Decorators, paper hangers, model makers and office staff cut paper, film, wallpaper and card all day, and need a fresh tip every few minutes. They want a slim snap-off utility knife that lives in a breast pocket or on a hook. The blade should advance under one thumb and lock when the thumb lifts, with no second action. Blunt tips must break off, and spent blades come out, without any other tool. Hands and benches are often damp with paste and covered in paper dust.

The knife must take the standard 9 mm refill: 80 to 83 mm long, 0.38 to 0.43 mm thick, with a 3 mm hole centred 72.5 mm behind its front end and 7.5 to 10.5 mm from its tail. Its twelve scores lie 5 mm apart, at 60° to the edge.

It is an everyday tool at a low to middle price, so cost matters much. We expect to sell 500,000 a year. We are a hand-tool maker with moulding, die-casting, press, wire-forming, machining, heat-treatment, finishing and assembly shops, and the usual suppliers of blades, springs, fasteners and packaging.

| Need | Target or limit |
|---|---|
| Closed size, everything included | at most 160 x 20 x 15 mm |
| Mass with blade | at most 25 g |
| Blade use | locks at every score, including the last |
| Push or pull along the blade | 40 N without slipping to another position |
| Force across the edge, one segment out | 20 N |
| Thumb force to move the blade | at most 10 N |
| Blade play at the front, across its thickness | at most 0.3 mm |
| Tip when closed | at least 2 mm inside |
| Force to open for a blade change | 10 to 30 N by hand |
| Hanging | on a 2.5 mm hook |

## Design

**What the blade dictates**

The scores are 5 mm apart, so the lock positions must be too. Closed, the blade's tip should sit a few millimetres inside. I start its sharp tip about 5 mm in: one click brings the tip to the nose's edge, a second lines the back half of the slanted front up with that edge, and twelve more bring out one segment each. That makes 14 clicks, a stroke of 70 mm.

Two loads matter. 40 N along the blade, either way, must pass through the lock. 20 N across the edge, with one segment out, bends the front of the knife. The thumb may use only 10 N, a quarter of what the lock must hold, and that settles the kind of lock.

**A steel track in a plastic grip**

An all-plastic body would be cheapest. But with walls of 0.8 mm round a 0.55 mm blade slot its nose would be 2.15 mm thick, and plastic teeth would take the lock's load. A folded steel channel of 0.5 mm sheet gives a nose of 1.55 mm and steel teeth. I choose stainless 304, because of the damp paste and because it can be drawn and curled.

The grip holds about 6 cm³ of material. Die-cast in zinc it would weigh some 40 g and break the 25 g limit alone; in ABS it weighs about 6 g. So the handle is an ABS trough, 109 mm long, 16 mm wide near the front and 18 mm at the rear. The channel stands out 25 mm in front.

**A nose that holds the blade flat**

The channel is 10.8 mm wide and 2.5 mm deep inside, with two lips turned in over a 5.5 mm gap. Near the front its floor rises in a ramp, leaving a flat sleeve with a 0.55 mm slot. That passes a 0.43 mm blade and leaves a 0.38 mm blade 0.17 mm of play.

The nose is pointed, at 27° from square. The scores lie at 30° from square, so from the third click on, a score runs within about 0.5 mm of the nose's edge over the back half of the blade.

**Why a plain click will not do**

A thumb-wheel clamp is simple, but the user must tighten it, and the brief wants locking without a second action. A sprung tooth in notches does lock by itself. With notch flanks at 40°, though, 40 N on the blade lifts the tooth with 40 / tan 40° = 48 N before friction. A spring strong enough to resist that would also resist the thumb.

So I separate clicking from locking. A light tooth finds the notch, at an estimated 1.2 N. A bolt on the thumb button then stands behind the tooth's heel, and backs onto the channel's plain lip. The tooth can rise only 0.25 mm in a notch 1.5 mm deep.

The button moves 1.3 mm either way before it drags the slider. The bolt is 1.2 mm wide and the heel 0.3 mm thick, so the bolt is clear after 0.75 mm. When the thumb lifts, the spring brings it back.

**One spring for both jobs**

Two springs would mean two small parts to feed and seat. A single hairpin leaf of stainless 420, 0.3 x 4.5 mm, does both. One arm carries the tooth. The other carries a hump that presses into a V in the button and centres it. The loop turns on a 2 mm post, so both arms and the loop share every deflection. The leaf is made 6° more open than it sits, which gives the preload. Its working stress is an estimated 890 MPa, so it is hardened after forming. Its fatigue life has to be worked out with the final V.

**Carrier and button**

The carrier slides under the lips and holds the blade on a 2.9 mm pin. The pin stands 0.8 mm high, and the lips leave a 0.38 mm blade less than 0.2 mm to lift, so it cannot come off inside the channel. At 40 N the pin bears 40 / (2.9 x 0.38) = 36 MPa.

Carrier and button are acetal, which slides well on steel. The button is 35 x 8.5 mm, with a ribbed panel in front and a thumb ramp behind. One hook snaps it to the carrier, with room for its 1.3 mm travel.

**One cap for four needs**

Blade changing, snapping, pocket and hook all fall to the end cap. A screw at the rear would need a driver. Instead, a latch drops a barb into a window in the channel's floor, and a firm pull frees it. The whole slider then comes out at the rear.

The cap's underside has a slot 12.8 mm long and 4 mm deep. A segment with its slanted front edge flat in the slot needs 9 / sin 60° + 4 / tan 60° = 12.7 mm. A 25 mm clip lies along the handle's back, and a 3 mm hole takes the hook.

The latch's tip is also the slider's rear stop. The carrier's tail slopes over it, so a hard retraction presses the barb into its window instead of pushing the cap off. The front stop is the ramp in the nose.

**Made in half a million**

At this volume every made piece earns a die or a mould.

- **Channel:** blanked, drawn to an open trough with its ramp, trimmed, pierced and polished. The lips are then curled over a mandrel, which must draw out at the rear.
- **Handle:** moulded, with a short slide for the cap's grooves. Its walls lap the channel by only 0.25 mm, so that they spring off the core. The gate is at the front edge of the floor, where its mark stands free under the channel's nose.
- **Carrier:** a plain two-plate mould, gated at its thick rear end.
- **Button:** one side slide, for the hook's barb and a foot under the lip.
- **End cap:** two side slides, for the gap above the clip.
- **Lock spring:** cut from soft strip, formed on a multi-slide, hardened and tumbled. Inside bends are at least 1.5 thicknesses.

The blade is bought: the standard refill, hardened to 62 HRC.

**Putting it together**

1. Pinch the leaf into the carrier's pocket, with its loop over the post.
2. Snap the button on.
3. Slide the blade's tail under the button and lay its hole on the pin.
4. Push the channel into the handle from the front, until its sprung tang catches.
5. Feed the slider in from the rear.
6. Push the cap home, and try the lock both ways over the whole stroke.

There are no screws or rivets.

**Check against the brief**

- **Size:** met, 144.5 x 18 x 12.8 mm over clip and thumb ramp, within 160 x 20 x 15 mm.
- **Mass:** met, 22 g of the 25 g allowed.
- **Locks at every score:** missed for now. The positions are right, 12 scores in 14 clicks of 5 mm, but at very high friction the button may not return, and the blade is then not locked. The V needs the steeper flanks described below, and the return at each click is then to be tested.
- **40 N along the blade:** to be tested. I estimate that the lock holds 60 N. Without friction the heel presses on the bolt with 48 N over 0.3 x 2.9 mm, or 55 MPa, which is high for acetal. If the bolt dents, the heel's end must be bent over to bear on more of it.
- **20 N across the edge:** to be tested at the handle's mouth, where the side walls thin to 0.8 mm. The channel is safe: 20 N x 33 mm over a section modulus of about 24 mm³ gives 28 MPa, and 304 yields at about 205 MPa.
- **Thumb force:** missed. I estimate 4.4 to 9.9 N in normal use, but about 11 N with bone-dry teeth, and up to 14.5 N under a thumb that presses down hard. The notches must be shallower, so that the leaf bends less at each click, by rounder crests and not by gentler flanks, which would press the heel harder on the bolt; the depth that keeps normal use and dry teeth under 10 N has to be worked out together with the button's steeper V, which adds to these forces. For the hard thumb I know no cheap cure, and ask the buyer whether the 10 N must hold there too.
- **Play at the nose:** met, 0.17 mm as drawn; the slot could open to 0.68 mm before the play passes 0.3 mm.
- **Tip when closed:** met, 5 mm inside, and still 4 mm with the slider's end play, where 2 mm is asked.
- **Opening force:** to be tested. A latch 8.4 mm wide would take an estimated 20 to 29 N, but about 33 N when friction is high, which misses the limit. So the latch is 6 mm wide: its force falls with its width, to 33 x 6 / 8.4 = 24 N at most and 14 N at least.
- **Hook:** met for a straight hook. The 3 mm hole is 7 mm long, and with plain mouths it would bind on a hook bent to an inside radius under about 13 mm. So both its mouths and the rim of the recess above are flared by 0.6 mm toward the cap's round end, away from the clip's root, which on paper admits an inside radius of about 7.5 mm. The snapping slot there limits how far, so a tighter hook may still bind, and a bent one has still to be tried.
- **Refill range:** met up to 0.43 mm thick. The length is to be tested: the seat has 10.5 mm behind the pin's centre, so the longest blade has only the pin's 0.05 mm of play to spare. Moulding tolerance can use that up, so the seat must reach further back.
- **Paste and dust:** to be tested. Channel and leaf are stainless, but dirt in a notch can hold the tooth up and keep the bolt from passing behind it; the notch roots then need relief.
- **Cost:** not costed. Parts, tools and assembly have to be priced for 500,000 a year before release.

Some weak spots stay open. The blade spans free between nose and carrier, about 59 mm with one segment out. With pinned ends it buckles at π²EI/L² = 24 N, so a hard push bows it toward the channel's floor, 2 mm below, and it springs back. The floor props it at mid-span, so the next bow takes 4 x 24 = 96 N. Whether a score cracks at 40 N is to be tested; if so, channel and carrier must be shallower. It also has 0.4 mm of room on each side in the nose. End play at 40 N is an estimated 0.9 mm. If friction between steel and acetal is very high, the button may not centre itself, and the blade is then not locked. This one bars release, as a blade that slides under load can cut: the V in the button needs steeper flanks, which press it home harder. Their angle has to be worked out for acetal soiled with paste and dust, and costs thumb force and stress in the leaf. The first samples must settle the button's return and the thumb's force.

The model that follows still has the old V and notches. Both must be changed before it is released, the V above all.

design.py (build123d, millimetres) builds the pieces and their assembly, and ends with product, the parts list, where each made piece names the folder of its shop programs. Its other words: bodies: what moves as one, the first standing still; joins: how the copies of a body hold; joints: a tree, each at 0 in the pose drawn; after: joints that move first; holds_by: the pair that keeps a setting, or hand, or load; flexible: thin and springy; stops: copies that meet at the end of a range; followers: pushed along until they touch; order: each copy with the way it comes from, and how far; show: about six seconds of the product at work; stands: false if it is held, hung or bolted down; comes_out: pulls right out; limbs: a latch, tab or flap that bends as part of its piece; yearly: how many are made in a year; spec: the ratings, loads, sizes and flows of such a product.

FILE: design.py
"""Slim snap-off knife with a self-locking slider.

It lies on its back, with its nose at x = 0. In every piece but the blade, z = 0 is the track:
the inner floor of the channel.

The lock is one hairpin leaf. Its tooth presses into a notch and draws the slider to each click.
Its hump presses into a V in the button and centres it; there a bolt on the button stands between
the tooth's heel and the plain lip, so no load on the blade can lift the tooth. The thumb first
moves the bolt aside, either way, and then drags the carrier from click to click.
The leaf's loop turns freely on its post, so the loop and both arms share every deflection.
"""
from math import cos, hypot, pi, radians, sin, tan

from build123d import *


DRAFT, PLAY, SLIP, WALL, EDGE_R = 1, 0.1, 0.05, 1.3, 0.5  # play a side, play where a face bears, wall where cored
LEAD_IN = 1

# Blade: the standard 9 mm snap-off blade with 13 segments
BLADE_L, BLADE_W, BLADE_HOLE, BLADE_TAIL = 80, 9, 3, 7.5
PITCH, SCORES, SCORE_ANGLE = 5, 12, 60
BLADE_T, SCORE_DEPTH = 0.38, 0.1
GRIND_ANGLE, HONE_ANGLE, HONE_W = 6, 16, 0.1  # on each face
BLADE_FRONT = BLADE_TAIL - BLADE_L
SLANT = 1 / tan(radians(SCORE_ANGLE))
HONE_RISE = HONE_W * tan(radians(HONE_ANGLE))

# Channel: x from the nose
CHANNEL_L, CHANNEL_W, LIP_GAP = 123.5, 10.8, 5.5
SHEET, BEND_R, INSIDE = 0.5, 0.5, 2.5
NOSE_L, NOSE_GAP, NOSE_ANGLE, NOSE_R, SHOULDER_L = 10, 2.8, 27, 4, 1.2
FIRST_NOTCH, NOTCHES, FLANK, CREST_R, ROOT_R = 35, 17, 40, 1.2, 0.7
BED_L, RAMP_L = 4, 6.5
BLADE_SLOT, HEM_R = 0.55, 0.25  # for standard blades of 0.38 to 0.43
TANG_X, TANG_L, TANG_W, TANG_ANGLE, SLIT_W = 96, 14, 4, 2, 0.6  # sprung barb that catches in the handle
CATCH_X, CATCH_L, CATCH_W = 115.6, 2.5, 6  # window for the cap's barb
TOP, BED_Z = INSIDE + SHEET, INSIDE - BLADE_SLOT
NOSE_POINT = NOSE_R * (1 - 1 / cos(radians(NOSE_ANGLE)))  # before rounding, like CREST and ROOT
FLANK_SLOPE = tan(radians(FLANK))
CREST = LIP_GAP / 2 + CREST_R * (1 - 1 / cos(radians(FLANK)))
ROOT = CREST + PITCH / 2 * FLANK_SLOPE

# Handle
HANDLE_END, HANDLE_L, FRONT_W, REAR_W, MOUTH_W = 134, 109, 16, 18, 11.4
TIP_L, TIP_W = 5, 12.4
FLOOR, BACK_R, LAP = 2, 2, 0.25
TANG_PLAY = 0.15  # lets the channel's tang drop into its pocket
GROOVE_W, GROOVE_H, GROOVE_MOUTH = 13.4, 1.2, 2  # for the cap's ribs
BACK = -FLOOR - SHEET
SEAT_END = CHANNEL_L - HANDLE_END

# Slider: x from the leaf's tooth
LOCK_NOTCH = 15  # holds the tooth when the blade is drawn in
STROKE, OVERRUN = 14 * PITCH, 0.5  # to the last score, and past the click at either end
RELEASE = 1.3  # the button's own travel either way
LOCK_X = FIRST_NOTCH + LOCK_NOTCH * PITCH
SLIDER_W, SKIRT_Z = 8.5, TOP + 3 * PLAY

# Lock spring: radii to the middle of the strip
LEAF_T, LEAF_W, LEAF_Z, LEAF_R = 0.3, 4.5, 0.9, 0.6
LOOP_X, LOOP_Y, LOOP_R, LEAF_FREE = -14.2, -1.1, 1.2, 6  # free, the loop stands so many degrees more open
HEEL_L, HEEL_LEAN, HUMP_X, HUMP_ANGLE, HUMP_TAIL, VEE = 3, 5, -3.9, 50, 0.8, 38
TOOTH_R = LEAF_R + LEAF_T / 2
TOOTH_Y = TOOTH_R / cos(radians(FLANK)) - ROOT
HEEL_X, HEEL_Y, _ = (Location((0, TOOTH_Y), HEEL_LEAN) * Pos(LEAF_R, HEEL_L)).position
HUMP_Y = LIP_GAP / 2 - TOOTH_R / cos(radians(VEE))
STEP_X, STEP_Y, TOOTH_Z = -3 * LEAF_R, LOOP_Y - LOOP_R + LEAF_T, SKIRT_Z - PLAY  # the tooth passes under the button's skirt

# Button
BUTTON_X, PAD_END, BLOCK_X, BUTTON_END, BUTTON_R = -20, 5.7, 6.5, 15, 1
HOLLOW_R, HOLLOW_DEPTH = 2.5, 0.5
PANEL_X, PANEL_END, PANEL_W, RIB_PITCH = -18.5, 4.5, 5.7, 0.45
THUMB_CREST, THUMB_END, THUMB_W = 12.3, 14.3, 5.8
BUTTON_Z, PANEL_DEPTH, PANEL_SLOPE, RIB_H = 8, 0.45, 40, 0.15
RIBS = round((PANEL_END - PANEL_X) / RIB_PITCH)
BLOCK_Z, THUMB_LOW, THUMB_Z, BRIDGE_W, BRIDGE_Z = 6.7, 7.2, 8, 7.7, 5.4
HOOK_X, HOOK_Y, HOOK_L, HOOK_T, BARB, BARB_Z = -10.6, 1.25, 3, 0.8, 0.5, 0.95
BOLT_W, KEEL_Y, KEEL_L, FOOT_W, VEE_DEPTH, NEST_Y = 1.2, 1.6, 4.4, 0.9, 1.7, -3.1
BOLT_GAP, BOLT_RELIEF = 0.2, 0.3  # behind the heel, and more at the bolt's lower end
VEE_BEVEL = 0.4  # low, so that the hump presses close above the lip and hardly tilts the button
VEE_HALF = VEE_DEPTH / tan(radians(VEE))
BOLT_Y = HEEL_Y + BOLT_GAP

# Carrier
PIN_X, PIN_D = -28, BLADE_HOLE - PLAY
BASE_END, BASE_W, BASE_R, BASE_Z = 4, 9.4, 0.5, INSIDE - PLAY - SLIP
TAPER_L, SEAT_X, PIN_H = 4, -17.5, 0.8  # the blade's seat
NECK_X, NECK_END, NECK_W, NECK_Z = -17, 12, LIP_GAP - 2 * PLAY, 5.6
FLARE, POST_H = 12, 2.8  # the tooth leans so far as it lifts; post for the loop
GUIDE_END = HUMP_X - VEE_HALF - RELEASE - 2 * PLAY
TONGUE_Z, LEDGE_Z = BED_Z + SLIP, BARB_Z + PLAY
BAY_X, BAY_END = (HEEL_X + side * (KEEL_L / 2 + RELEASE) for side in (-1, 1))  # the button's keel stops here
TONGUE_X = BED_L + RAMP_L / 2 + STROKE + OVERRUN - LOCK_X  # meets the middle of the nose's ramp

# End cap: x from the hanging hole
CAP_X, HANG_D, SEAM = 135.5, 3, 0.3
CAP_PULL = 30  # until it is clear of the handle
CAP_FRONT, FLANGE_X = CHANNEL_L + SEAM - CAP_X, HANDLE_END + SEAM - CAP_X
BOSS_W, BOSS_R, BOSS_RAMP = MOUTH_W - 2 * PLAY, 0.7, 3.5
SCOOP_END, SCOOP_W, SCOOP_R, MARK_X, MARK_D = -4.2, 9, 2, -9.2, 2.5
EYE_X, EYE_END, EYE_W, EYE_R = -3.2, 3.5, 6, 1.2
HANG_FLARE, FLARE_TAPER, FLARE_DEPTH = 0.6, 0.75, 1.3  # toward the round end, for a bent hook
BOSS_Z, BOSS_LOW, DISH_Z, MARK_DEPTH = 4.8, 4, 2.3, 0.25
LATCH_Z, LATCH_W, LATCH_T, LATCH_LAND, LATCH_BEVEL = 2 * PLAY, 6, 1.4, 0.3, 0.6
LEAD_ANGLE, HOLD_ANGLE = 35, 55  # of its barb
CORE_W = 3
POCKET_X, POCKET_Y, POCKET_Z, POCKET_L, POCKET_H = -4.3, 3.8, 2.1, 4.5, 1.5
SLOT_X, SLOT_L, SLOT_W, SLOT_DEPTH = 3.6, 12.8, 1.1, 4  # snaps the blade
CLIP_L, CLIP_W, CLIP_T, CLIP_GAP, NUB_L = 25, 8, 1.6, 0.7, 4
LATCH_X = LOCK_X + BASE_END + LATCH_Z + LATCH_LAND + OVERRUN - CAP_X
TRACK = CLIP_T + CLIP_GAP - BACK


def rounded(corners):
    """An outline through corners, each with its own radius."""
    with BuildSketch() as outline:
        with BuildLine():
            FilletPolyline([p[:2] for p in corners], radius=[p[2] for p in corners], close=True)
        make_face()
    return outline.sketch


def drafted(outline, start, end, angle=DRAFT):
    """An outline extruded from one height to another, narrowing on its way."""
    with BuildPart() as body:
        with BuildSketch(Plane.XY.offset(start)):
            add(outline)
        extrude(amount=end - start)
        draft(body.faces().filter_by(Axis.Z, reverse=True), Plane((0, 0, start), z_dir=(0, 0, end - start)), angle)
    return body.part


def bullet(flat, tip, width, start, end, radius=0, all_round=False, angle=DRAFT):
    """A drafted body, square at x = flat and round at x = tip, its edges rounded at the height where it ends."""
    centre = tip - width / 2 if tip > flat else tip + width / 2
    with BuildSketch() as outline:
        with BuildLine():
            sides = Polyline((centre, width / 2), (flat, width / 2), (flat, -width / 2), (centre, -width / 2))
            ThreePointArc(sides @ 1, (tip, 0), sides @ 0)
        make_face()
    with BuildPart() as body:
        add(drafted(outline.sketch, start, end, angle))
        if radius:
            rim = body.edges().group_by(Axis.Z)[-1 if end > start else 0].sort_by(Axis.X, reverse=tip < flat)
            fillet(rim if all_round else rim[1:], radius)
    return body.part


def oblong(front, rear, width, start, end, radius=0):
    """The same, round at both ends."""
    with BuildSketch() as outline, Locations(((front + rear) / 2, 0)):
        SlotOverall(rear - front, width)
    with BuildPart() as body:
        add(drafted(outline.sketch, start, end))
        if radius:
            fillet(body.edges().group_by(Axis.Z)[-1 if end > start else 0], radius)
    return body.part


def taper(front, rear, width, low, high):
    """A bar along x that widens toward the rear by half the draft."""
    with BuildSketch() as section, Locations((0, (low + high) / 2)):
        Rectangle(width, high - low)
    return Plane.YZ * drafted(section.sketch, front, rear, -DRAFT / 2)


def lead_in(front, width, size):
    """Two wedges that take the front corners off a piece, so that it finds its way in."""
    with BuildPart() as wedges:
        with BuildSketch():
            Polygon((front, width / 2 - size), (front + 4 * size, width / 2 + size), (front, width / 2 + size), align=None)
            mirror(about=Plane.XZ)
        extrude(amount=BOSS_Z)
    return wedges.part


def groove_mouth(rear):
    """The flare that leads the cap's ribs into the handle's grooves, drawn on to x = rear."""
    with BuildPart() as mouth:
        with BuildSketch(Plane.XZ):
            Polygon((-2 * LEAD_IN, GROOVE_H), (rear, GROOVE_H), (rear, GROOVE_MOUTH), (0, GROOVE_MOUTH), align=None)
        extrude(amount=GROOVE_W / 2, both=True)
    return mouth.part


def lip_edge(toothed):
    """A lip's free edge from nose to rear: x, distance from the middle, corner radius."""
    edge = [(0, NOSE_GAP / 2, 0), (NOSE_L, NOSE_GAP / 2, EDGE_R), (NOSE_L + SHOULDER_L, LIP_GAP / 2, EDGE_R)]
    flare = ROOT - LIP_GAP / 2 if toothed else EDGE_R  # leads the slider in at the rear
    if toothed:
        edge.append((FIRST_NOTCH - flare / FLANK_SLOPE, LIP_GAP / 2, EDGE_R))
        for k in range(NOTCHES):
            x = FIRST_NOTCH + k * PITCH
            edge += [(x, ROOT, ROOT_R), (x + PITCH / 2, CREST, CREST_R)]
        edge[-1] = (x + flare / FLANK_SLOPE, LIP_GAP / 2, CREST_R)
    return edge + [(CHANNEL_L - flare / FLANK_SLOPE, LIP_GAP / 2, CREST_R), (CHANNEL_L, LIP_GAP / 2 + flare, 0)]


def nose_x(y):
    """Where the pointed nose ends, at y from the middle."""
    return NOSE_POINT + abs(y) * tan(radians(NOSE_ANGLE))


def pointed():
    """What lies behind the pointed nose."""
    with BuildPart() as body:
        with BuildSketch() as plan:
            Polygon(*[(nose_x(y), y) for y in (CHANNEL_W, 0, -CHANNEL_W)], (CHANNEL_L, -CHANNEL_W), (CHANNEL_L, CHANNEL_W), align=None)
            fillet(plan.vertices().sort_by(Axis.X)[0], NOSE_R)
        extrude(amount=CHANNEL_W, both=True)
    return body.part


def track(wall, roof=INSIDE):
    """The room inside the channel, flat in the nose and full behind the ramp, grown by wall."""
    sections = []
    for along in (k / 6 for k in range(7)):
        flat = (1 + cos(pi * along)) / 2
        height = roof - flat * BED_Z
        with BuildSketch(Plane.YZ.offset(BED_L + along * RAMP_L)) as section, Locations((0, roof - height / 2)):
            RectangleRounded(CHANNEL_W + 2 * (wall - SHEET), height + 2 * wall, BEND_R - flat * (BEND_R - HEM_R) + wall)
        sections.append(section.sketch)
    with BuildPart() as body:
        loft(sections)
        extrude(sections[0], -BED_L)
        extrude(sections[-1], CHANNEL_L - BED_L - RAMP_L)
    return body.part


def score_planes():
    """A plane across each score, on the blade's upper face."""
    return [Plane((BLADE_FRONT + k * PITCH, 0, BLADE_T), x_dir=(0, 0, 1), z_dir=(SLANT, 1, 0)) for k in range(1, SCORES + 1)]


def leaf_runs():
    """The leaf from its heel, round tooth, shoulder, loop and hump: each straight, and the angle and radius of the bend after it."""
    rise, run = sin(radians(HUMP_ANGLE)), cos(radians(HUMP_ANGLE))
    flank = (HUMP_Y - LOOP_Y - LOOP_R - LEAF_R * (1 - 2 * run)) / rise
    return [(HEEL_L, -180 - HEEL_LEAN, LEAF_R), (LOOP_Y - LOOP_R - LEAF_R - TOOTH_Y, 90, LEAF_R), (-LOOP_X - 2 * LEAF_R, -180, LOOP_R),
            (HUMP_X - LOOP_X - 2 * LEAF_R * rise - flank * run, HUMP_ANGLE, LEAF_R), (flank, -2 * HUMP_ANGLE, LEAF_R)]


def make_channel():
    with BuildPart() as channel:
        # folded section, pressed flat at the nose, where it holds the blade over its whole width
        add(track(SHEET))
        add(track(0), mode=Mode.SUBTRACT)
        # gap between the toothed lip and the plain one
        corners = [(x, -y, r) for x, y, r in lip_edge(True)] + lip_edge(False)[::-1]
        with BuildSketch(Plane.XY.offset(TOP)):
            add(rounded(corners))
        extrude(amount=-SHEET - HEM_R, mode=Mode.SUBTRACT)
        add(pointed(), mode=Mode.INTERSECT)
        # the cap's catch, and the tang in its slit
        with BuildSketch():
            with Locations((CATCH_X, 0)):
                RectangleRounded(CATCH_L, CATCH_W, EDGE_R)
            with Locations((TANG_X - SLIT_W, 0)):
                RectangleRounded(TANG_L + 3 * SLIT_W, TANG_W + 2 * SLIT_W, SHEET / 2, align=(Align.MIN, Align.CENTER))
        extrude(amount=-SHEET, mode=Mode.SUBTRACT)
        with BuildSketch(Plane.XZ):
            with BuildLine():
                upper = (TANG_X, -TANG_L * tan(radians(TANG_ANGLE))), (TANG_X + TANG_L, 0), (TANG_X + TANG_L + 2 * SLIT_W, 0)
                FilletPolyline([(x, z - SHEET / 2) for x, z in upper], radius=BEND_R + SHEET / 2)
            trace(line_width=SHEET)
        extrude(amount=TANG_W / 2, both=True)
    return channel.part


def make_handle():
    """x = 0 is its rear end."""
    with BuildSketch() as plan:
        with BuildLine():
            side = Polyline((0, 0), (0, REAR_W / 2), (TIP_L - HANDLE_L, FRONT_W / 2))
            tip = TangentArc(side @ 1, (-HANDLE_L, TIP_W / 2), tangent=side % 1)
            Line(tip @ 1, (-HANDLE_L, 0))
            mirror(about=Plane.XZ)
        make_face()
    with BuildPart() as handle:
        add([drafted(plan.sketch, 0, level) for level in (BACK, TOP)])
        for level, radius in ((0, BACK_R), (-1, EDGE_R)):
            fillet(handle.edges().group_by(Axis.Z)[level].sort_by(Axis.X)[:-1], radius)
        # seat of the channel, whose edges lap its shoulders
        with BuildSketch(Plane.YZ.offset(SEAT_END)):
            with Locations((0, INSIDE / 2)):
                RectangleRounded(CHANNEL_W, TOP + SHEET, BEND_R + SHEET)
            Rectangle(CHANNEL_W - 2 * LAP, TOP, align=(Align.CENTER, Align.MIN))
            Polygon((MOUTH_W / 2, TOP), (-MOUTH_W / 2, TOP), (0, 0), align=None)
        extrude(amount=-HANDLE_L, mode=Mode.SUBTRACT)
        # pocket for the channel's tang
        with Locations((TANG_X - TANG_PLAY - HANDLE_END, 0, -SHEET)):
            Box(TANG_L + TANG_PLAY, TANG_W + 2 * SLIT_W, 2 * (SHEET + 2 * PLAY), align=(Align.MIN, Align.CENTER, Align.CENTER), mode=Mode.SUBTRACT)
        # trough for the cap
        with BuildSketch(Plane.YZ):
            Rectangle(MOUTH_W, TOP, align=(Align.CENTER, Align.MIN))
            Rectangle(CATCH_W, 2 * SHEET)  # runway for its barb
        extrude(amount=SEAT_END, mode=Mode.SUBTRACT)
        # grooves for the cap's ribs, flared at the mouth
        add(taper(SEAT_END, 0, GROOVE_W, 0, GROOVE_H), mode=Mode.SUBTRACT)
        add(groove_mouth(LEAD_IN), mode=Mode.SUBTRACT)
    return handle.part


def make_blade():
    """The origin is the hole's centre, on the plain face."""
    half, middle = BLADE_W / 2, BLADE_T / 2
    bevel = HONE_W + (middle - HONE_RISE) / tan(radians(GRIND_ANGLE))
    with BuildPart() as blade:
        with BuildSketch():
            corners = (BLADE_FRONT, -half), (BLADE_TAIL, -half), (BLADE_TAIL, half), (BLADE_FRONT, half)
            Polygon([(x + y * SLANT, y) for x, y in corners], align=None)
            Circle(BLADE_HOLE / 2, mode=Mode.SUBTRACT)
        extrude(amount=BLADE_T)
        # edge, ground and honed from both faces
        with BuildSketch(Plane.YZ):
            Polygon((half, 0), (half, BLADE_T), (bevel - half, BLADE_T), (HONE_W - half, middle + HONE_RISE),
                    (-half, middle), (HONE_W - half, middle - HONE_RISE), (bevel - half, 0), align=None)
        extrude(amount=BLADE_L, both=True, mode=Mode.INTERSECT)
        # scores
        with BuildSketch(*score_planes()):
            RegularPolygon(SCORE_DEPTH, 4)
        extrude(amount=BLADE_W, both=True, mode=Mode.SUBTRACT)
    return blade.part

def make_carrier():
    leaf, side, bay = LEAF_T / 2 + SLIP, LIP_GAP / 2, LIP_GAP / 2 + FOOT_W + PLAY
    with BuildPart() as carrier:
        # base, which runs under the lips
        with BuildSketch(Plane.YZ.offset(TONGUE_X)), Locations((0, SLIP)):
            RectangleRounded(BASE_W, BASE_Z - SLIP, BASE_R, align=(Align.CENTER, Align.MIN))
        extrude(amount=NECK_END - TONGUE_X)
        # its tongue tapers to meet the nose's ramp; its tail overhangs the cap's latch, and holds it down when pushed
        with BuildSketch(Plane.XZ):
            Polygon((TONGUE_X, BASE_Z), (TONGUE_X, BED_Z / 2), (TONGUE_X + TAPER_L, 0), (BASE_END, 0), (BASE_END + BASE_Z, BASE_Z), align=None)
        extrude(amount=BASE_W, both=True, mode=Mode.INTERSECT)
        add(lead_in(TONGUE_X, BASE_W, LEAD_IN), mode=Mode.SUBTRACT)
        # seat and pin for the standard 9 mm blade, 80 to 83 long
        with BuildSketch(Plane.XY.offset(TONGUE_Z)):
            Polygon((TONGUE_X, BASE_W), (TONGUE_X, -BASE_W), *[(SEAT_X + y * SLANT, y) for y in (-BASE_W, BASE_W)], align=None)
        extrude(amount=BASE_Z - TONGUE_Z, mode=Mode.SUBTRACT)
        with BuildSketch(Plane.XY.offset(TONGUE_Z)), Locations((PIN_X, 0)):
            Circle(PIN_D / 2)
        extrude(amount=PIN_H)
        fillet(carrier.edges(Select.LAST).group_by(Axis.Z)[-1], EDGE_R / 2)
        # neck, which runs between the lips; it bears and guides the button, which drags it by its ends
        add(oblong(NECK_X, NECK_END, NECK_W, BASE_Z, NECK_Z, EDGE_R))
        # coring of its tail and of the tongue
        add(oblong(BAY_END + WALL, NECK_END - WALL, NECK_W - 2 * WALL, NECK_Z, BASE_Z + WALL, EDGE_R), mode=Mode.SUBTRACT)
        add(oblong(TONGUE_X + TAPER_L / 2, NECK_X, BASE_W - 2 * WALL, 0, TONGUE_Z - WALL, EDGE_R), mode=Mode.SUBTRACT)
        # pocket for the leaf: its sides keep the leaf bent, and the cheeks beside the tooth take the blade's load
        front, cheek, guide = LOOP_X - LOOP_R - leaf, LEAF_R + leaf, HOOK_Y + BARB + PLAY
        pocket = [(front, guide, EDGE_R), (front, -side, EDGE_R), (-cheek, -side, EDGE_R), (-cheek, -BASE_W, 0), (cheek, -BASE_W, 0),
                  (cheek, TOOTH_Y, 0), (cheek + (HEEL_Y - TOOTH_Y) * tan(radians(FLARE)), HEEL_Y - PLAY, EDGE_R), (BAY_END, HEEL_Y - PLAY, EDGE_R),
                  (BAY_END, bay, EDGE_R / 2), (BAY_X, bay, EDGE_R / 2), (BAY_X, side, 0), (GUIDE_END, side, EDGE_R), (GUIDE_END, guide, 0)]
        with BuildSketch(Plane.XY.offset(LEAF_Z - SLIP)):
            add(rounded(pocket))
        extrude(amount=NECK_Z, mode=Mode.SUBTRACT)
        # post for the leaf's loop
        with BuildSketch(Plane.XY.offset(LEAF_Z - SLIP)), Locations((LOOP_X, LOOP_Y)):
            Circle(LOOP_R - leaf)
        extrude(amount=POST_H)
        fillet(carrier.edges(Select.LAST).group_by(Axis.Z)[-1], EDGE_R)
        # window for the button's hook, with a ledge for its barb
        window, rising = HOOK_L + 2 * (RELEASE + PLAY), (Align.CENTER, Align.MAX, Align.MIN)
        with Locations((HOOK_X, guide, LEDGE_Z)):
            Box(window, BARB + SLIP, BASE_Z - LEDGE_Z, align=rising)
        with Locations((HOOK_X, guide)):
            Box(window, HOOK_T + 2 * BARB + PLAY, LEDGE_Z, align=rising, mode=Mode.SUBTRACT)
    return carrier.part

def make_button():
    with BuildPart() as button:
        add(bullet(PAD_END, BUTTON_X, SLIDER_W, SKIRT_Z, BUTTON_Z, BUTTON_R, all_round=True))
        # sunk panel, whose fine ribs turn their steep faces to the thumb that pushes
        with BuildPart(mode=Mode.SUBTRACT):
            add(bullet(PANEL_END, PANEL_X, PANEL_W, BUTTON_Z, BUTTON_Z - PANEL_DEPTH, angle=PANEL_SLOPE))
            ribs = [(PANEL_X + (k + up) * RIB_PITCH, BUTTON_Z - PANEL_DEPTH + up * RIB_H) for k in range(RIBS) for up in (0, 1)]
            with BuildSketch(Plane.XZ):
                Polygon(*ribs, (ribs[-1][0], NECK_Z), (PANEL_X, NECK_Z), align=None)
            extrude(amount=PANEL_W, both=True, mode=Mode.SUBTRACT)
        # hollow in the rear face
        with Locations((PAD_END - HOLLOW_DEPTH + HOLLOW_R, 0)):
            Hole(HOLLOW_R)
        # rear block with its thumb ramp
        add(bullet(BLOCK_X, BUTTON_END, SLIDER_W, SKIRT_Z, BLOCK_Z, EDGE_R))
        with BuildPart() as thumb:
            add(bullet(BLOCK_X, THUMB_END, THUMB_W, SKIRT_Z, THUMB_Z))
            with BuildSketch(Plane.XZ):
                with BuildLine():
                    ramp = TangentArc((BLOCK_X, THUMB_LOW), (THUMB_CREST, THUMB_Z), tangent=(1, 0))
                    Polyline(ramp @ 1, (BLOCK_X, THUMB_Z), ramp @ 0)
                make_face()
            extrude(amount=THUMB_W, both=True, mode=Mode.SUBTRACT)
            fillet(thumb.edges().filter_by(Axis.Y).sort_by(Axis.Z)[-1], 2 * EDGE_R)
            fillet(thumb.edges().filter_by_position(Axis.Z, BLOCK_Z, 2 * THUMB_Z).sort_by(Axis.X)[1:], EDGE_R / 2)
        # a sunk bridge ties it to the pad, so that either frees the lock
        add(bullet(0, THUMB_END, BRIDGE_W, SKIRT_Z, BRIDGE_Z))
        # room for the carrier's neck, and for the leaf's bow
        add(oblong(NECK_X - RELEASE, NECK_END + RELEASE, LIP_GAP, BASE_Z, NECK_Z, EDGE_R), mode=Mode.SUBTRACT)
        with BuildSketch(), Locations((0, NEST_Y)):
            RectangleRounded(-LOOP_X, LIP_GAP / 2, EDGE_R, align=(Align.MAX, Align.MIN))
        extrude(amount=NECK_Z, mode=Mode.SUBTRACT)
        # V for the leaf's hump, bevelled below to ride over it
        with BuildSketch(Plane((HUMP_X, LIP_GAP / 2 - VEE_DEPTH, SKIRT_Z))):
            Rectangle(2 * VEE_HALF, VEE_DEPTH + EDGE_R, align=(Align.CENTER, Align.MIN))
        extrude(amount=NECK_Z - SKIRT_Z)
        for wider, rise in ((0, NECK_Z - SKIRT_Z), (EDGE_R, VEE_BEVEL)):
            with BuildSketch(Plane((HUMP_X, LIP_GAP / 2 + wider, SKIRT_Z))):
                Polygon((0, 0), (-2 * VEE_HALF, -2 * VEE_DEPTH), (2 * VEE_HALF, -2 * VEE_DEPTH), align=None)
            extrude(amount=hypot(wider, rise), dir=(0, -wider, rise), mode=Mode.SUBTRACT)
        # bolt behind the leaf's heel, on a keel that bears on the plain lip and has a foot under it
        back, lean = LIP_GAP / 2 - SLIP, (KEEL_Y - HEEL_Y) * tan(radians(FLARE))
        with BuildSketch(Plane((HEEL_X, 0, LEDGE_Z))) as keel:
            half = [(BOLT_W / 2, 0, BOLT_Y), (BOLT_W / 2, lean, KEEL_Y), (KEEL_L / 2, 0, KEEL_Y), (KEEL_L / 2, 0, back + FOOT_W)]
            Polygon([(side * x - shift, y) for side in (1, -1) for x, shift, y in half[::side]], align=None)
            fillet(keel.vertices(), 1.5 * PLAY)
        extrude(amount=NECK_Z - LEDGE_Z)
        with BuildSketch(Plane.XZ.offset(-back)), Locations((HEEL_X, 0)):
            half = [(KEEL_L / 2 - LEAD_IN, BASE_Z), (KEEL_L / 2, BASE_Z - BARB), (KEEL_L / 2, SKIRT_Z)]
            Polygon([(side * x, z) for side in (1, -1) for x, z in half[::side]], align=None)
        extrude(amount=-FOOT_W, mode=Mode.SUBTRACT)
        # below the lips the bolt slopes back, so that it still passes the heel when button and leaf tilt in their play
        with BuildSketch(Plane.YZ.offset(HEEL_X)):
            Polygon((BOLT_Y, INSIDE), (BOLT_Y, LEDGE_Z), (BOLT_Y + BOLT_RELIEF, LEDGE_Z), align=None)
        extrude(amount=BOLT_W, both=True, mode=Mode.SUBTRACT)
        # hook, which snaps through the carrier
        inner, outer = HOOK_Y - HOOK_T, HOOK_Y + BARB
        with BuildSketch(Plane.YZ.offset(HOOK_X)):
            Polygon((inner, NECK_Z), (inner, BARB_Z), (inner + 2 * PLAY, 2 * PLAY), (HOOK_Y, 2 * PLAY), (outer, BARB_Z - 2 * PLAY), (outer, BARB_Z),
                    (HOOK_Y, BARB_Z), (HOOK_Y, INSIDE), (outer, SKIRT_Z), (outer, NECK_Z), align=None)
        extrude(amount=HOOK_L / 2, both=True)
    return button.part


def make_lock_spring():
    """A hairpin leaf that stands on edge, as fitted"""
    with BuildPart() as spring:
        with BuildSketch(Plane.XY.offset(LEAF_Z)):
            with BuildLine():
                at, way = Vector(HEEL_X, HEEL_Y), Vector(0, -1).rotate(Axis.Z, HEEL_LEAN)
                for length, angle, radius in leaf_runs():
                    bend = JernArc(Line(at, at + way * length) @ 1, way, radius, angle)
                    at, way = bend @ 1, bend % 1
                Line(at, at + way * HUMP_TAIL)
            trace(line_width=LEAF_T)
        extrude(amount=LEAF_W)
        with Locations((STEP_X, STEP_Y, TOOTH_Z)):
            Box(LEAF_W, LEAF_W, LEAF_W, align=(Align.MIN, Align.MAX, Align.MIN), mode=Mode.SUBTRACT)
    return spring.part


def make_end_cap():
    with BuildPart() as cap:
        # flange, which continues the handle
        add(bullet(FLANGE_X, REAR_W / 2, REAR_W, 0, TOP, EDGE_R))
        add(bullet(FLANGE_X, REAR_W / 2, REAR_W, 0, BACK, BACK_R))
        # boss, which reaches between the handle's walls and slopes down to the channel
        add(bullet(CAP_FRONT, BOSS_W / 2, BOSS_W, LATCH_Z, BOSS_Z, BOSS_R))
        fillet(cap.edges(Select.NEW).group_by(Axis.Z)[-1], EDGE_R)
        with BuildSketch(Plane.XZ):
            Polygon((CAP_FRONT, BOSS_LOW), (CAP_FRONT + BOSS_RAMP, BOSS_Z), (CAP_FRONT, BOSS_Z), align=None)
        extrude(amount=BOSS_W, both=True, mode=Mode.SUBTRACT)
        add(lead_in(CAP_FRONT, BOSS_W, BOSS_R - PLAY), mode=Mode.SUBTRACT)
        # scoop for the slider with its round mark, and recess round the hanging hole
        add(bullet(LATCH_X, SCOOP_END, SCOOP_W, BOSS_Z, DISH_Z, SCOOP_R), mode=Mode.SUBTRACT)
        add(bullet(EYE_X, EYE_END, EYE_W, BOSS_Z, DISH_Z, EYE_R, all_round=True), mode=Mode.SUBTRACT)
        with Locations((MARK_X, 0, DISH_Z)):
            Hole(MARK_D / 2, MARK_DEPTH)
        # tapered latch, whose bevelled tip is the carrier's rear stop
        root, land = CAP_FRONT + PLAY, LATCH_Z + LATCH_LAND
        with BuildSketch(Plane.XZ):
            with BuildLine():
                FilletPolyline((LATCH_X, LATCH_Z), (root + WALL, LATCH_Z), (root, DISH_Z - PLAY), (root, LATCH_Z + LATCH_T),
                               (LATCH_X + LATCH_BEVEL, land + LATCH_BEVEL), (LATCH_X, land), radius=[0, 0, 0, EDGE_R, 0, 0], close=True)
            make_face()
        extrude(amount=LATCH_W / 2, both=True)
        # barb, whose slope bears on the edge of the channel's catch and keeps the cap home until it is pulled
        hold, lead = 1 / tan(radians(HOLD_ANGLE)), 1 / tan(radians(LEAD_ANGLE))
        edge = CATCH_X + CATCH_L / 2 - CAP_X
        with BuildSketch(Plane.XZ):
            Polygon((edge + LATCH_Z * hold, LATCH_Z), (LATCH_X, LATCH_Z), (LATCH_X + (LATCH_Z + SHEET) * lead, -SHEET),
                    (edge - SHEET * hold, -SHEET), align=None)
        extrude(amount=CATCH_W / 2 - EDGE_R, both=True)
        # ribs, which end against the channel; they touch the grooves only where the latch's thrust
        # presses them, above in front and below at the rear, so their play costs the barb no depth
        front, rear, floor = CAP_FRONT - SEAM, FLANGE_X + PLAY, SEAT_END * tan(radians(DRAFT / 2))
        with BuildSketch(Plane.XZ):
            Polygon((front, GROOVE_H), (front, LATCH_Z), (rear, floor), (rear, GROOVE_H - PLAY), align=None)
        extrude(amount=(GROOVE_W - 3 * PLAY) / 2, both=True)
        add(lead_in(front, GROOVE_W - 3 * PLAY, LEAD_IN), mode=Mode.SUBTRACT)
        # pocket clip, whose nub lies on the handle's back
        tip, inner = FLANGE_X - CLIP_L, BACK - CLIP_GAP
        with BuildPart():
            with BuildSketch(Plane.XZ):
                with BuildLine():
                    arm = FilletPolyline((tip, inner), (tip, -TRACK), (SLOT_X, -TRACK), (SLOT_X, BACK), (FLANGE_X, BACK), (FLANGE_X, inner),
                                         (tip + NUB_L, inner), radius=[0, 0, 0, 0, EDGE_R])
                    ThreePointArc(arm @ 1, (tip + NUB_L / 2, BACK), arm @ 0)
                make_face()
            extrude(amount=CLIP_W, both=True)
            add(bullet(SLOT_X - SLOT_W / 2 - PLAY, tip, CLIP_W, BACK, -TRACK, EDGE_R, all_round=True), mode=Mode.INTERSECT)
        # coring beside and behind its root, and the slot that takes a segment of the standard 9 mm blade
        with BuildSketch(mode=Mode.PRIVATE) as coring:
            with Locations(((FLANGE_X + SLOT_X - SLOT_W / 2) / 2, 0)), GridLocations(0, CLIP_W + CORE_W + EDGE_R, 1, 2):
                SlotOverall(CORE_W, WALL + EDGE_R, rotation=90)
            with Locations((SLOT_X + WALL + (SLOT_W + WALL) / 2, 0)):
                SlotOverall(SLOT_L / 2, WALL, rotation=90)
        for outline in coring.faces():
            room = drafted(outline, BACK, PLAY)
            add(room.fillet(EDGE_R, room.edges().group_by(Axis.Z)[-1]), mode=Mode.SUBTRACT)
        with BuildSketch(mode=Mode.PRIVATE) as slot, Locations((SLOT_X, 0)):
            Rectangle(SLOT_W, SLOT_L)
        add(drafted(slot.sketch, BACK, BACK + SLOT_DEPTH, DRAFT / 2), mode=Mode.SUBTRACT)
        # coring of the boss's flanks
        for side in (1, -1):
            with BuildSketch(Plane((POCKET_X, side * POCKET_Y, POCKET_Z), x_dir=(1, 0, 0), z_dir=(0, side, 0))):
                SlotOverall(POCKET_L, POCKET_H)
            extrude(amount=BOSS_W / 2, mode=Mode.SUBTRACT)
        # hanging hole; both its mouths and the rim of its recess flare toward the round end
        Hole(HANG_D / 2)
        for x, mouth, radius, turn in ((0, -TRACK, HANG_D / 2, 0), (0, DISH_Z, HANG_D / 2, 180), (EYE_END - EYE_W / 2, BOSS_Z, EYE_W / 2, 180)):
            with Locations(Location((x + HANG_FLARE, 0, mouth), (turn, 0, 0))):
                Cone(radius, radius - FLARE_TAPER, FLARE_DEPTH, align=(Align.CENTER, Align.CENTER, Align.MIN), mode=Mode.SUBTRACT)
    return cap.part


if __name__ == "__main__":
    assembly = Compound(children=[
        Location((HANDLE_END, 0, TRACK)) * make_handle(),  # Handle-1
        Location((0, 0, TRACK)) * make_channel(),  # Channel-1
        Location((LOCK_X, 0, TRACK)) * make_carrier(),  # Carrier-1
        Location((LOCK_X, 0, TRACK)) * make_lock_spring(),  # Lock spring-1
        Location((LOCK_X, 0, TRACK)) * make_button(),  # Button-1
        Location((LOCK_X + PIN_X, 0, TRACK + TONGUE_Z)) * make_blade(),  # Blade-1
        Location((CAP_X, 0, TRACK)) * make_end_cap(),  # End cap-1
    ])

product = {
    "name": "Snap-off knife, 9 mm",
    "yearly": 500000,
    "pieces": {
        "Handle": {"folder": "handle", "material": "ABS", "finish": "#78fa40 plastic"},
        "Channel": {"folder": "channel", "material": "stainless steel 304", "finish": "stainless steel"},
        "Carrier": {"folder": "carrier", "material": "acetal (POM)", "finish": "#a59e9c plastic"},
        "Lock spring": {"folder": "lock_spring", "material": "stainless steel 420", "finish": "stainless steel", "flexible": True},
        "Button": {"folder": "button", "material": "acetal (POM)", "finish": "#a59e9c plastic"},
        "Blade": {"bought": "standard snap-off blade 9 x 80 x 0.38, 13 segments, black, hardened to 62 HRC", "material": "tool steel O1",
                  "finish": "blackened steel", "grams": 2},
        "End cap": {"folder": "end_cap", "material": "acetal (POM)", "finish": "#a9aeb1 plastic"},
    },
    "bodies": {
        "handle": ["Handle-1", "Channel-1"],
        # the blade only lies on its pin, and lifts off once the slider is out of the channel
        "slider": ["Carrier-1", "Lock spring-1", "Blade-1"],
        "button": ["Button-1"],
        "cap": ["End cap-1"],
    },
    "joins": [["Channel-1", "Handle-1", "snap"], ["Button-1", "Carrier-1", "snap"], ["End cap-1", "Channel-1", "snap"]],
    "joints": [
        # the lock is free at -RELEASE too; with the cap off, the slider runs on out of the rear for a new blade
        {"name": "feed", "type": "slide", "on": "handle", "moves": "slider", "at": [LOCK_X, 0, TRACK + INSIDE / 2], "axis": [-1, 0, 0],
         "range": [-OVERRUN, STROKE + OVERRUN], "after": {"release": RELEASE}, "holds_by": ["tooth", "Channel-1"]},
        {"name": "release", "type": "slide", "on": "slider", "moves": "button", "at": [LOCK_X, 0, TRACK + NECK_Z], "axis": [-1, 0, 0],
         "range": [-RELEASE, RELEASE], "holds_by": ["hump", "Button-1"]},
        {"name": "cap off", "type": "slide", "on": "handle", "moves": "cap", "at": [HANDLE_END, 0, TRACK + GROOVE_H / 2], "axis": [1, 0, 0],
         "range": [0, CAP_PULL], "comes_out": True},
    ],
    "limbs": [
        {"name": "tooth", "of": "Lock spring-1", "box": [[LOOP_X, -CHANNEL_W / 2, 0], [BAY_END, HEEL_Y + SLIP, NECK_Z]],
         "at": [LOCK_X + LOOP_X, LOOP_Y - LOOP_R, TRACK + LEAF_Z + LEAF_W / 2], "axis": [0, 0, 1], "range": [0, 6.5]},
        {"name": "hump", "of": "Lock spring-1", "box": [[LOOP_X, HEEL_Y + 2 * PLAY, 0], [0, CHANNEL_W / 2, NECK_Z]],
         "at": [LOCK_X + LOOP_X, LOOP_Y + LOOP_R, TRACK + LEAF_Z + LEAF_W / 2], "axis": [0, 0, -1], "range": [0, 6.7]},
        {"name": "latch", "of": "End cap-1", "box": [[LATCH_X - PLAY, -BOSS_W / 2, -2 * SHEET], [CAP_FRONT - SEAM - PLAY, BOSS_W / 2, TOP]],
         "at": [CHANNEL_L - PLAY, 0, TRACK + LATCH_Z + LATCH_T / 2], "axis": [0, 1, 0], "range": [0, 4.5]},
    ],
    "followers": [
        {"joint": "tooth", "between": ["tooth", "Channel-1"], "toward": -1},
        {"joint": "hump", "between": ["hump", "Button-1"], "toward": -1},
        {"joint": "latch", "between": ["latch", "Channel-1"], "toward": -1},
    ],
    "stops": [
        {"joint": "feed", "at": -OVERRUN, "between": ["Carrier-1", "latch"]},
        {"joint": "feed", "at": STROKE + OVERRUN, "between": ["Carrier-1", "Channel-1"]},
        {"joint": "release", "at": -RELEASE, "between": ["Button-1", "Carrier-1"]},
        {"joint": "release", "at": RELEASE, "between": ["Button-1", "Carrier-1"]},
        {"joint": "cap off", "at": 0, "between": ["End cap-1", "Channel-1"]},
    ],
    "order": [
        {"put": ["Carrier-1"]},
        {"put": ["Lock spring-1"], "from": [0, 0, 1], "travel": 10},
        {"put": ["Button-1"], "from": [0, 0, 1], "travel": 10},
        {"put": ["Blade-1"], "path": [[0, 0, PIN_H + SLIP], [-10, 0, 0], [0, 0, 10]]},
        {"group": "body", "steps": [{"put": ["Handle-1"]}, {"put": ["Channel-1"], "from": [-1, 0, 0], "travel": HANDLE_L}]},
        {"put": ["@body"], "from": [-1, 0, 0], "travel": HANDLE_END},
        {"put": ["End cap-1"], "from": [1, 0, 0], "travel": CAP_PULL},
    ],
    "show": [
        {"move": {"release": RELEASE}, "seconds": 0.3},
        {"move": {"feed": 4 * PITCH}, "seconds": 0.8},
        {"move": {"release": 0}, "seconds": 0.4},
        {"move": {"release": RELEASE}, "seconds": 0.2},
        {"move": {"feed": 9 * PITCH}, "seconds": 1},
        {"move": {"release": -RELEASE}, "seconds": 0.5},
        {"move": {"feed": 0}, "seconds": 1.3},
        {"move": {"release": 0}, "seconds": 0.2},
        {"move": {"cap off": CAP_PULL}, "seconds": 0.8},
        {"move": {"cap off": 0}, "seconds": 0.7},
    ],
    "stands": False,  # a hand tool; laid down, it rests on its clip and the handle's tip
    "spec": {
        "size": [CAP_X + REAR_W / 2, REAR_W, TRACK + THUMB_Z], "grams": 22,
        "work": [{"drive": "feed", "by": "finger", "out": "feed", "travel": STROKE}],
        "loads": [{"on": "Blade-1", "newtons": 40, "way": [1, 0, 0]}, {"on": "Blade-1", "newtons": 40, "way": [-1, 0, 0]},
                  {"on": "Blade-1", "newtons": 20, "way": [0, 1, 0]}],
    },
}
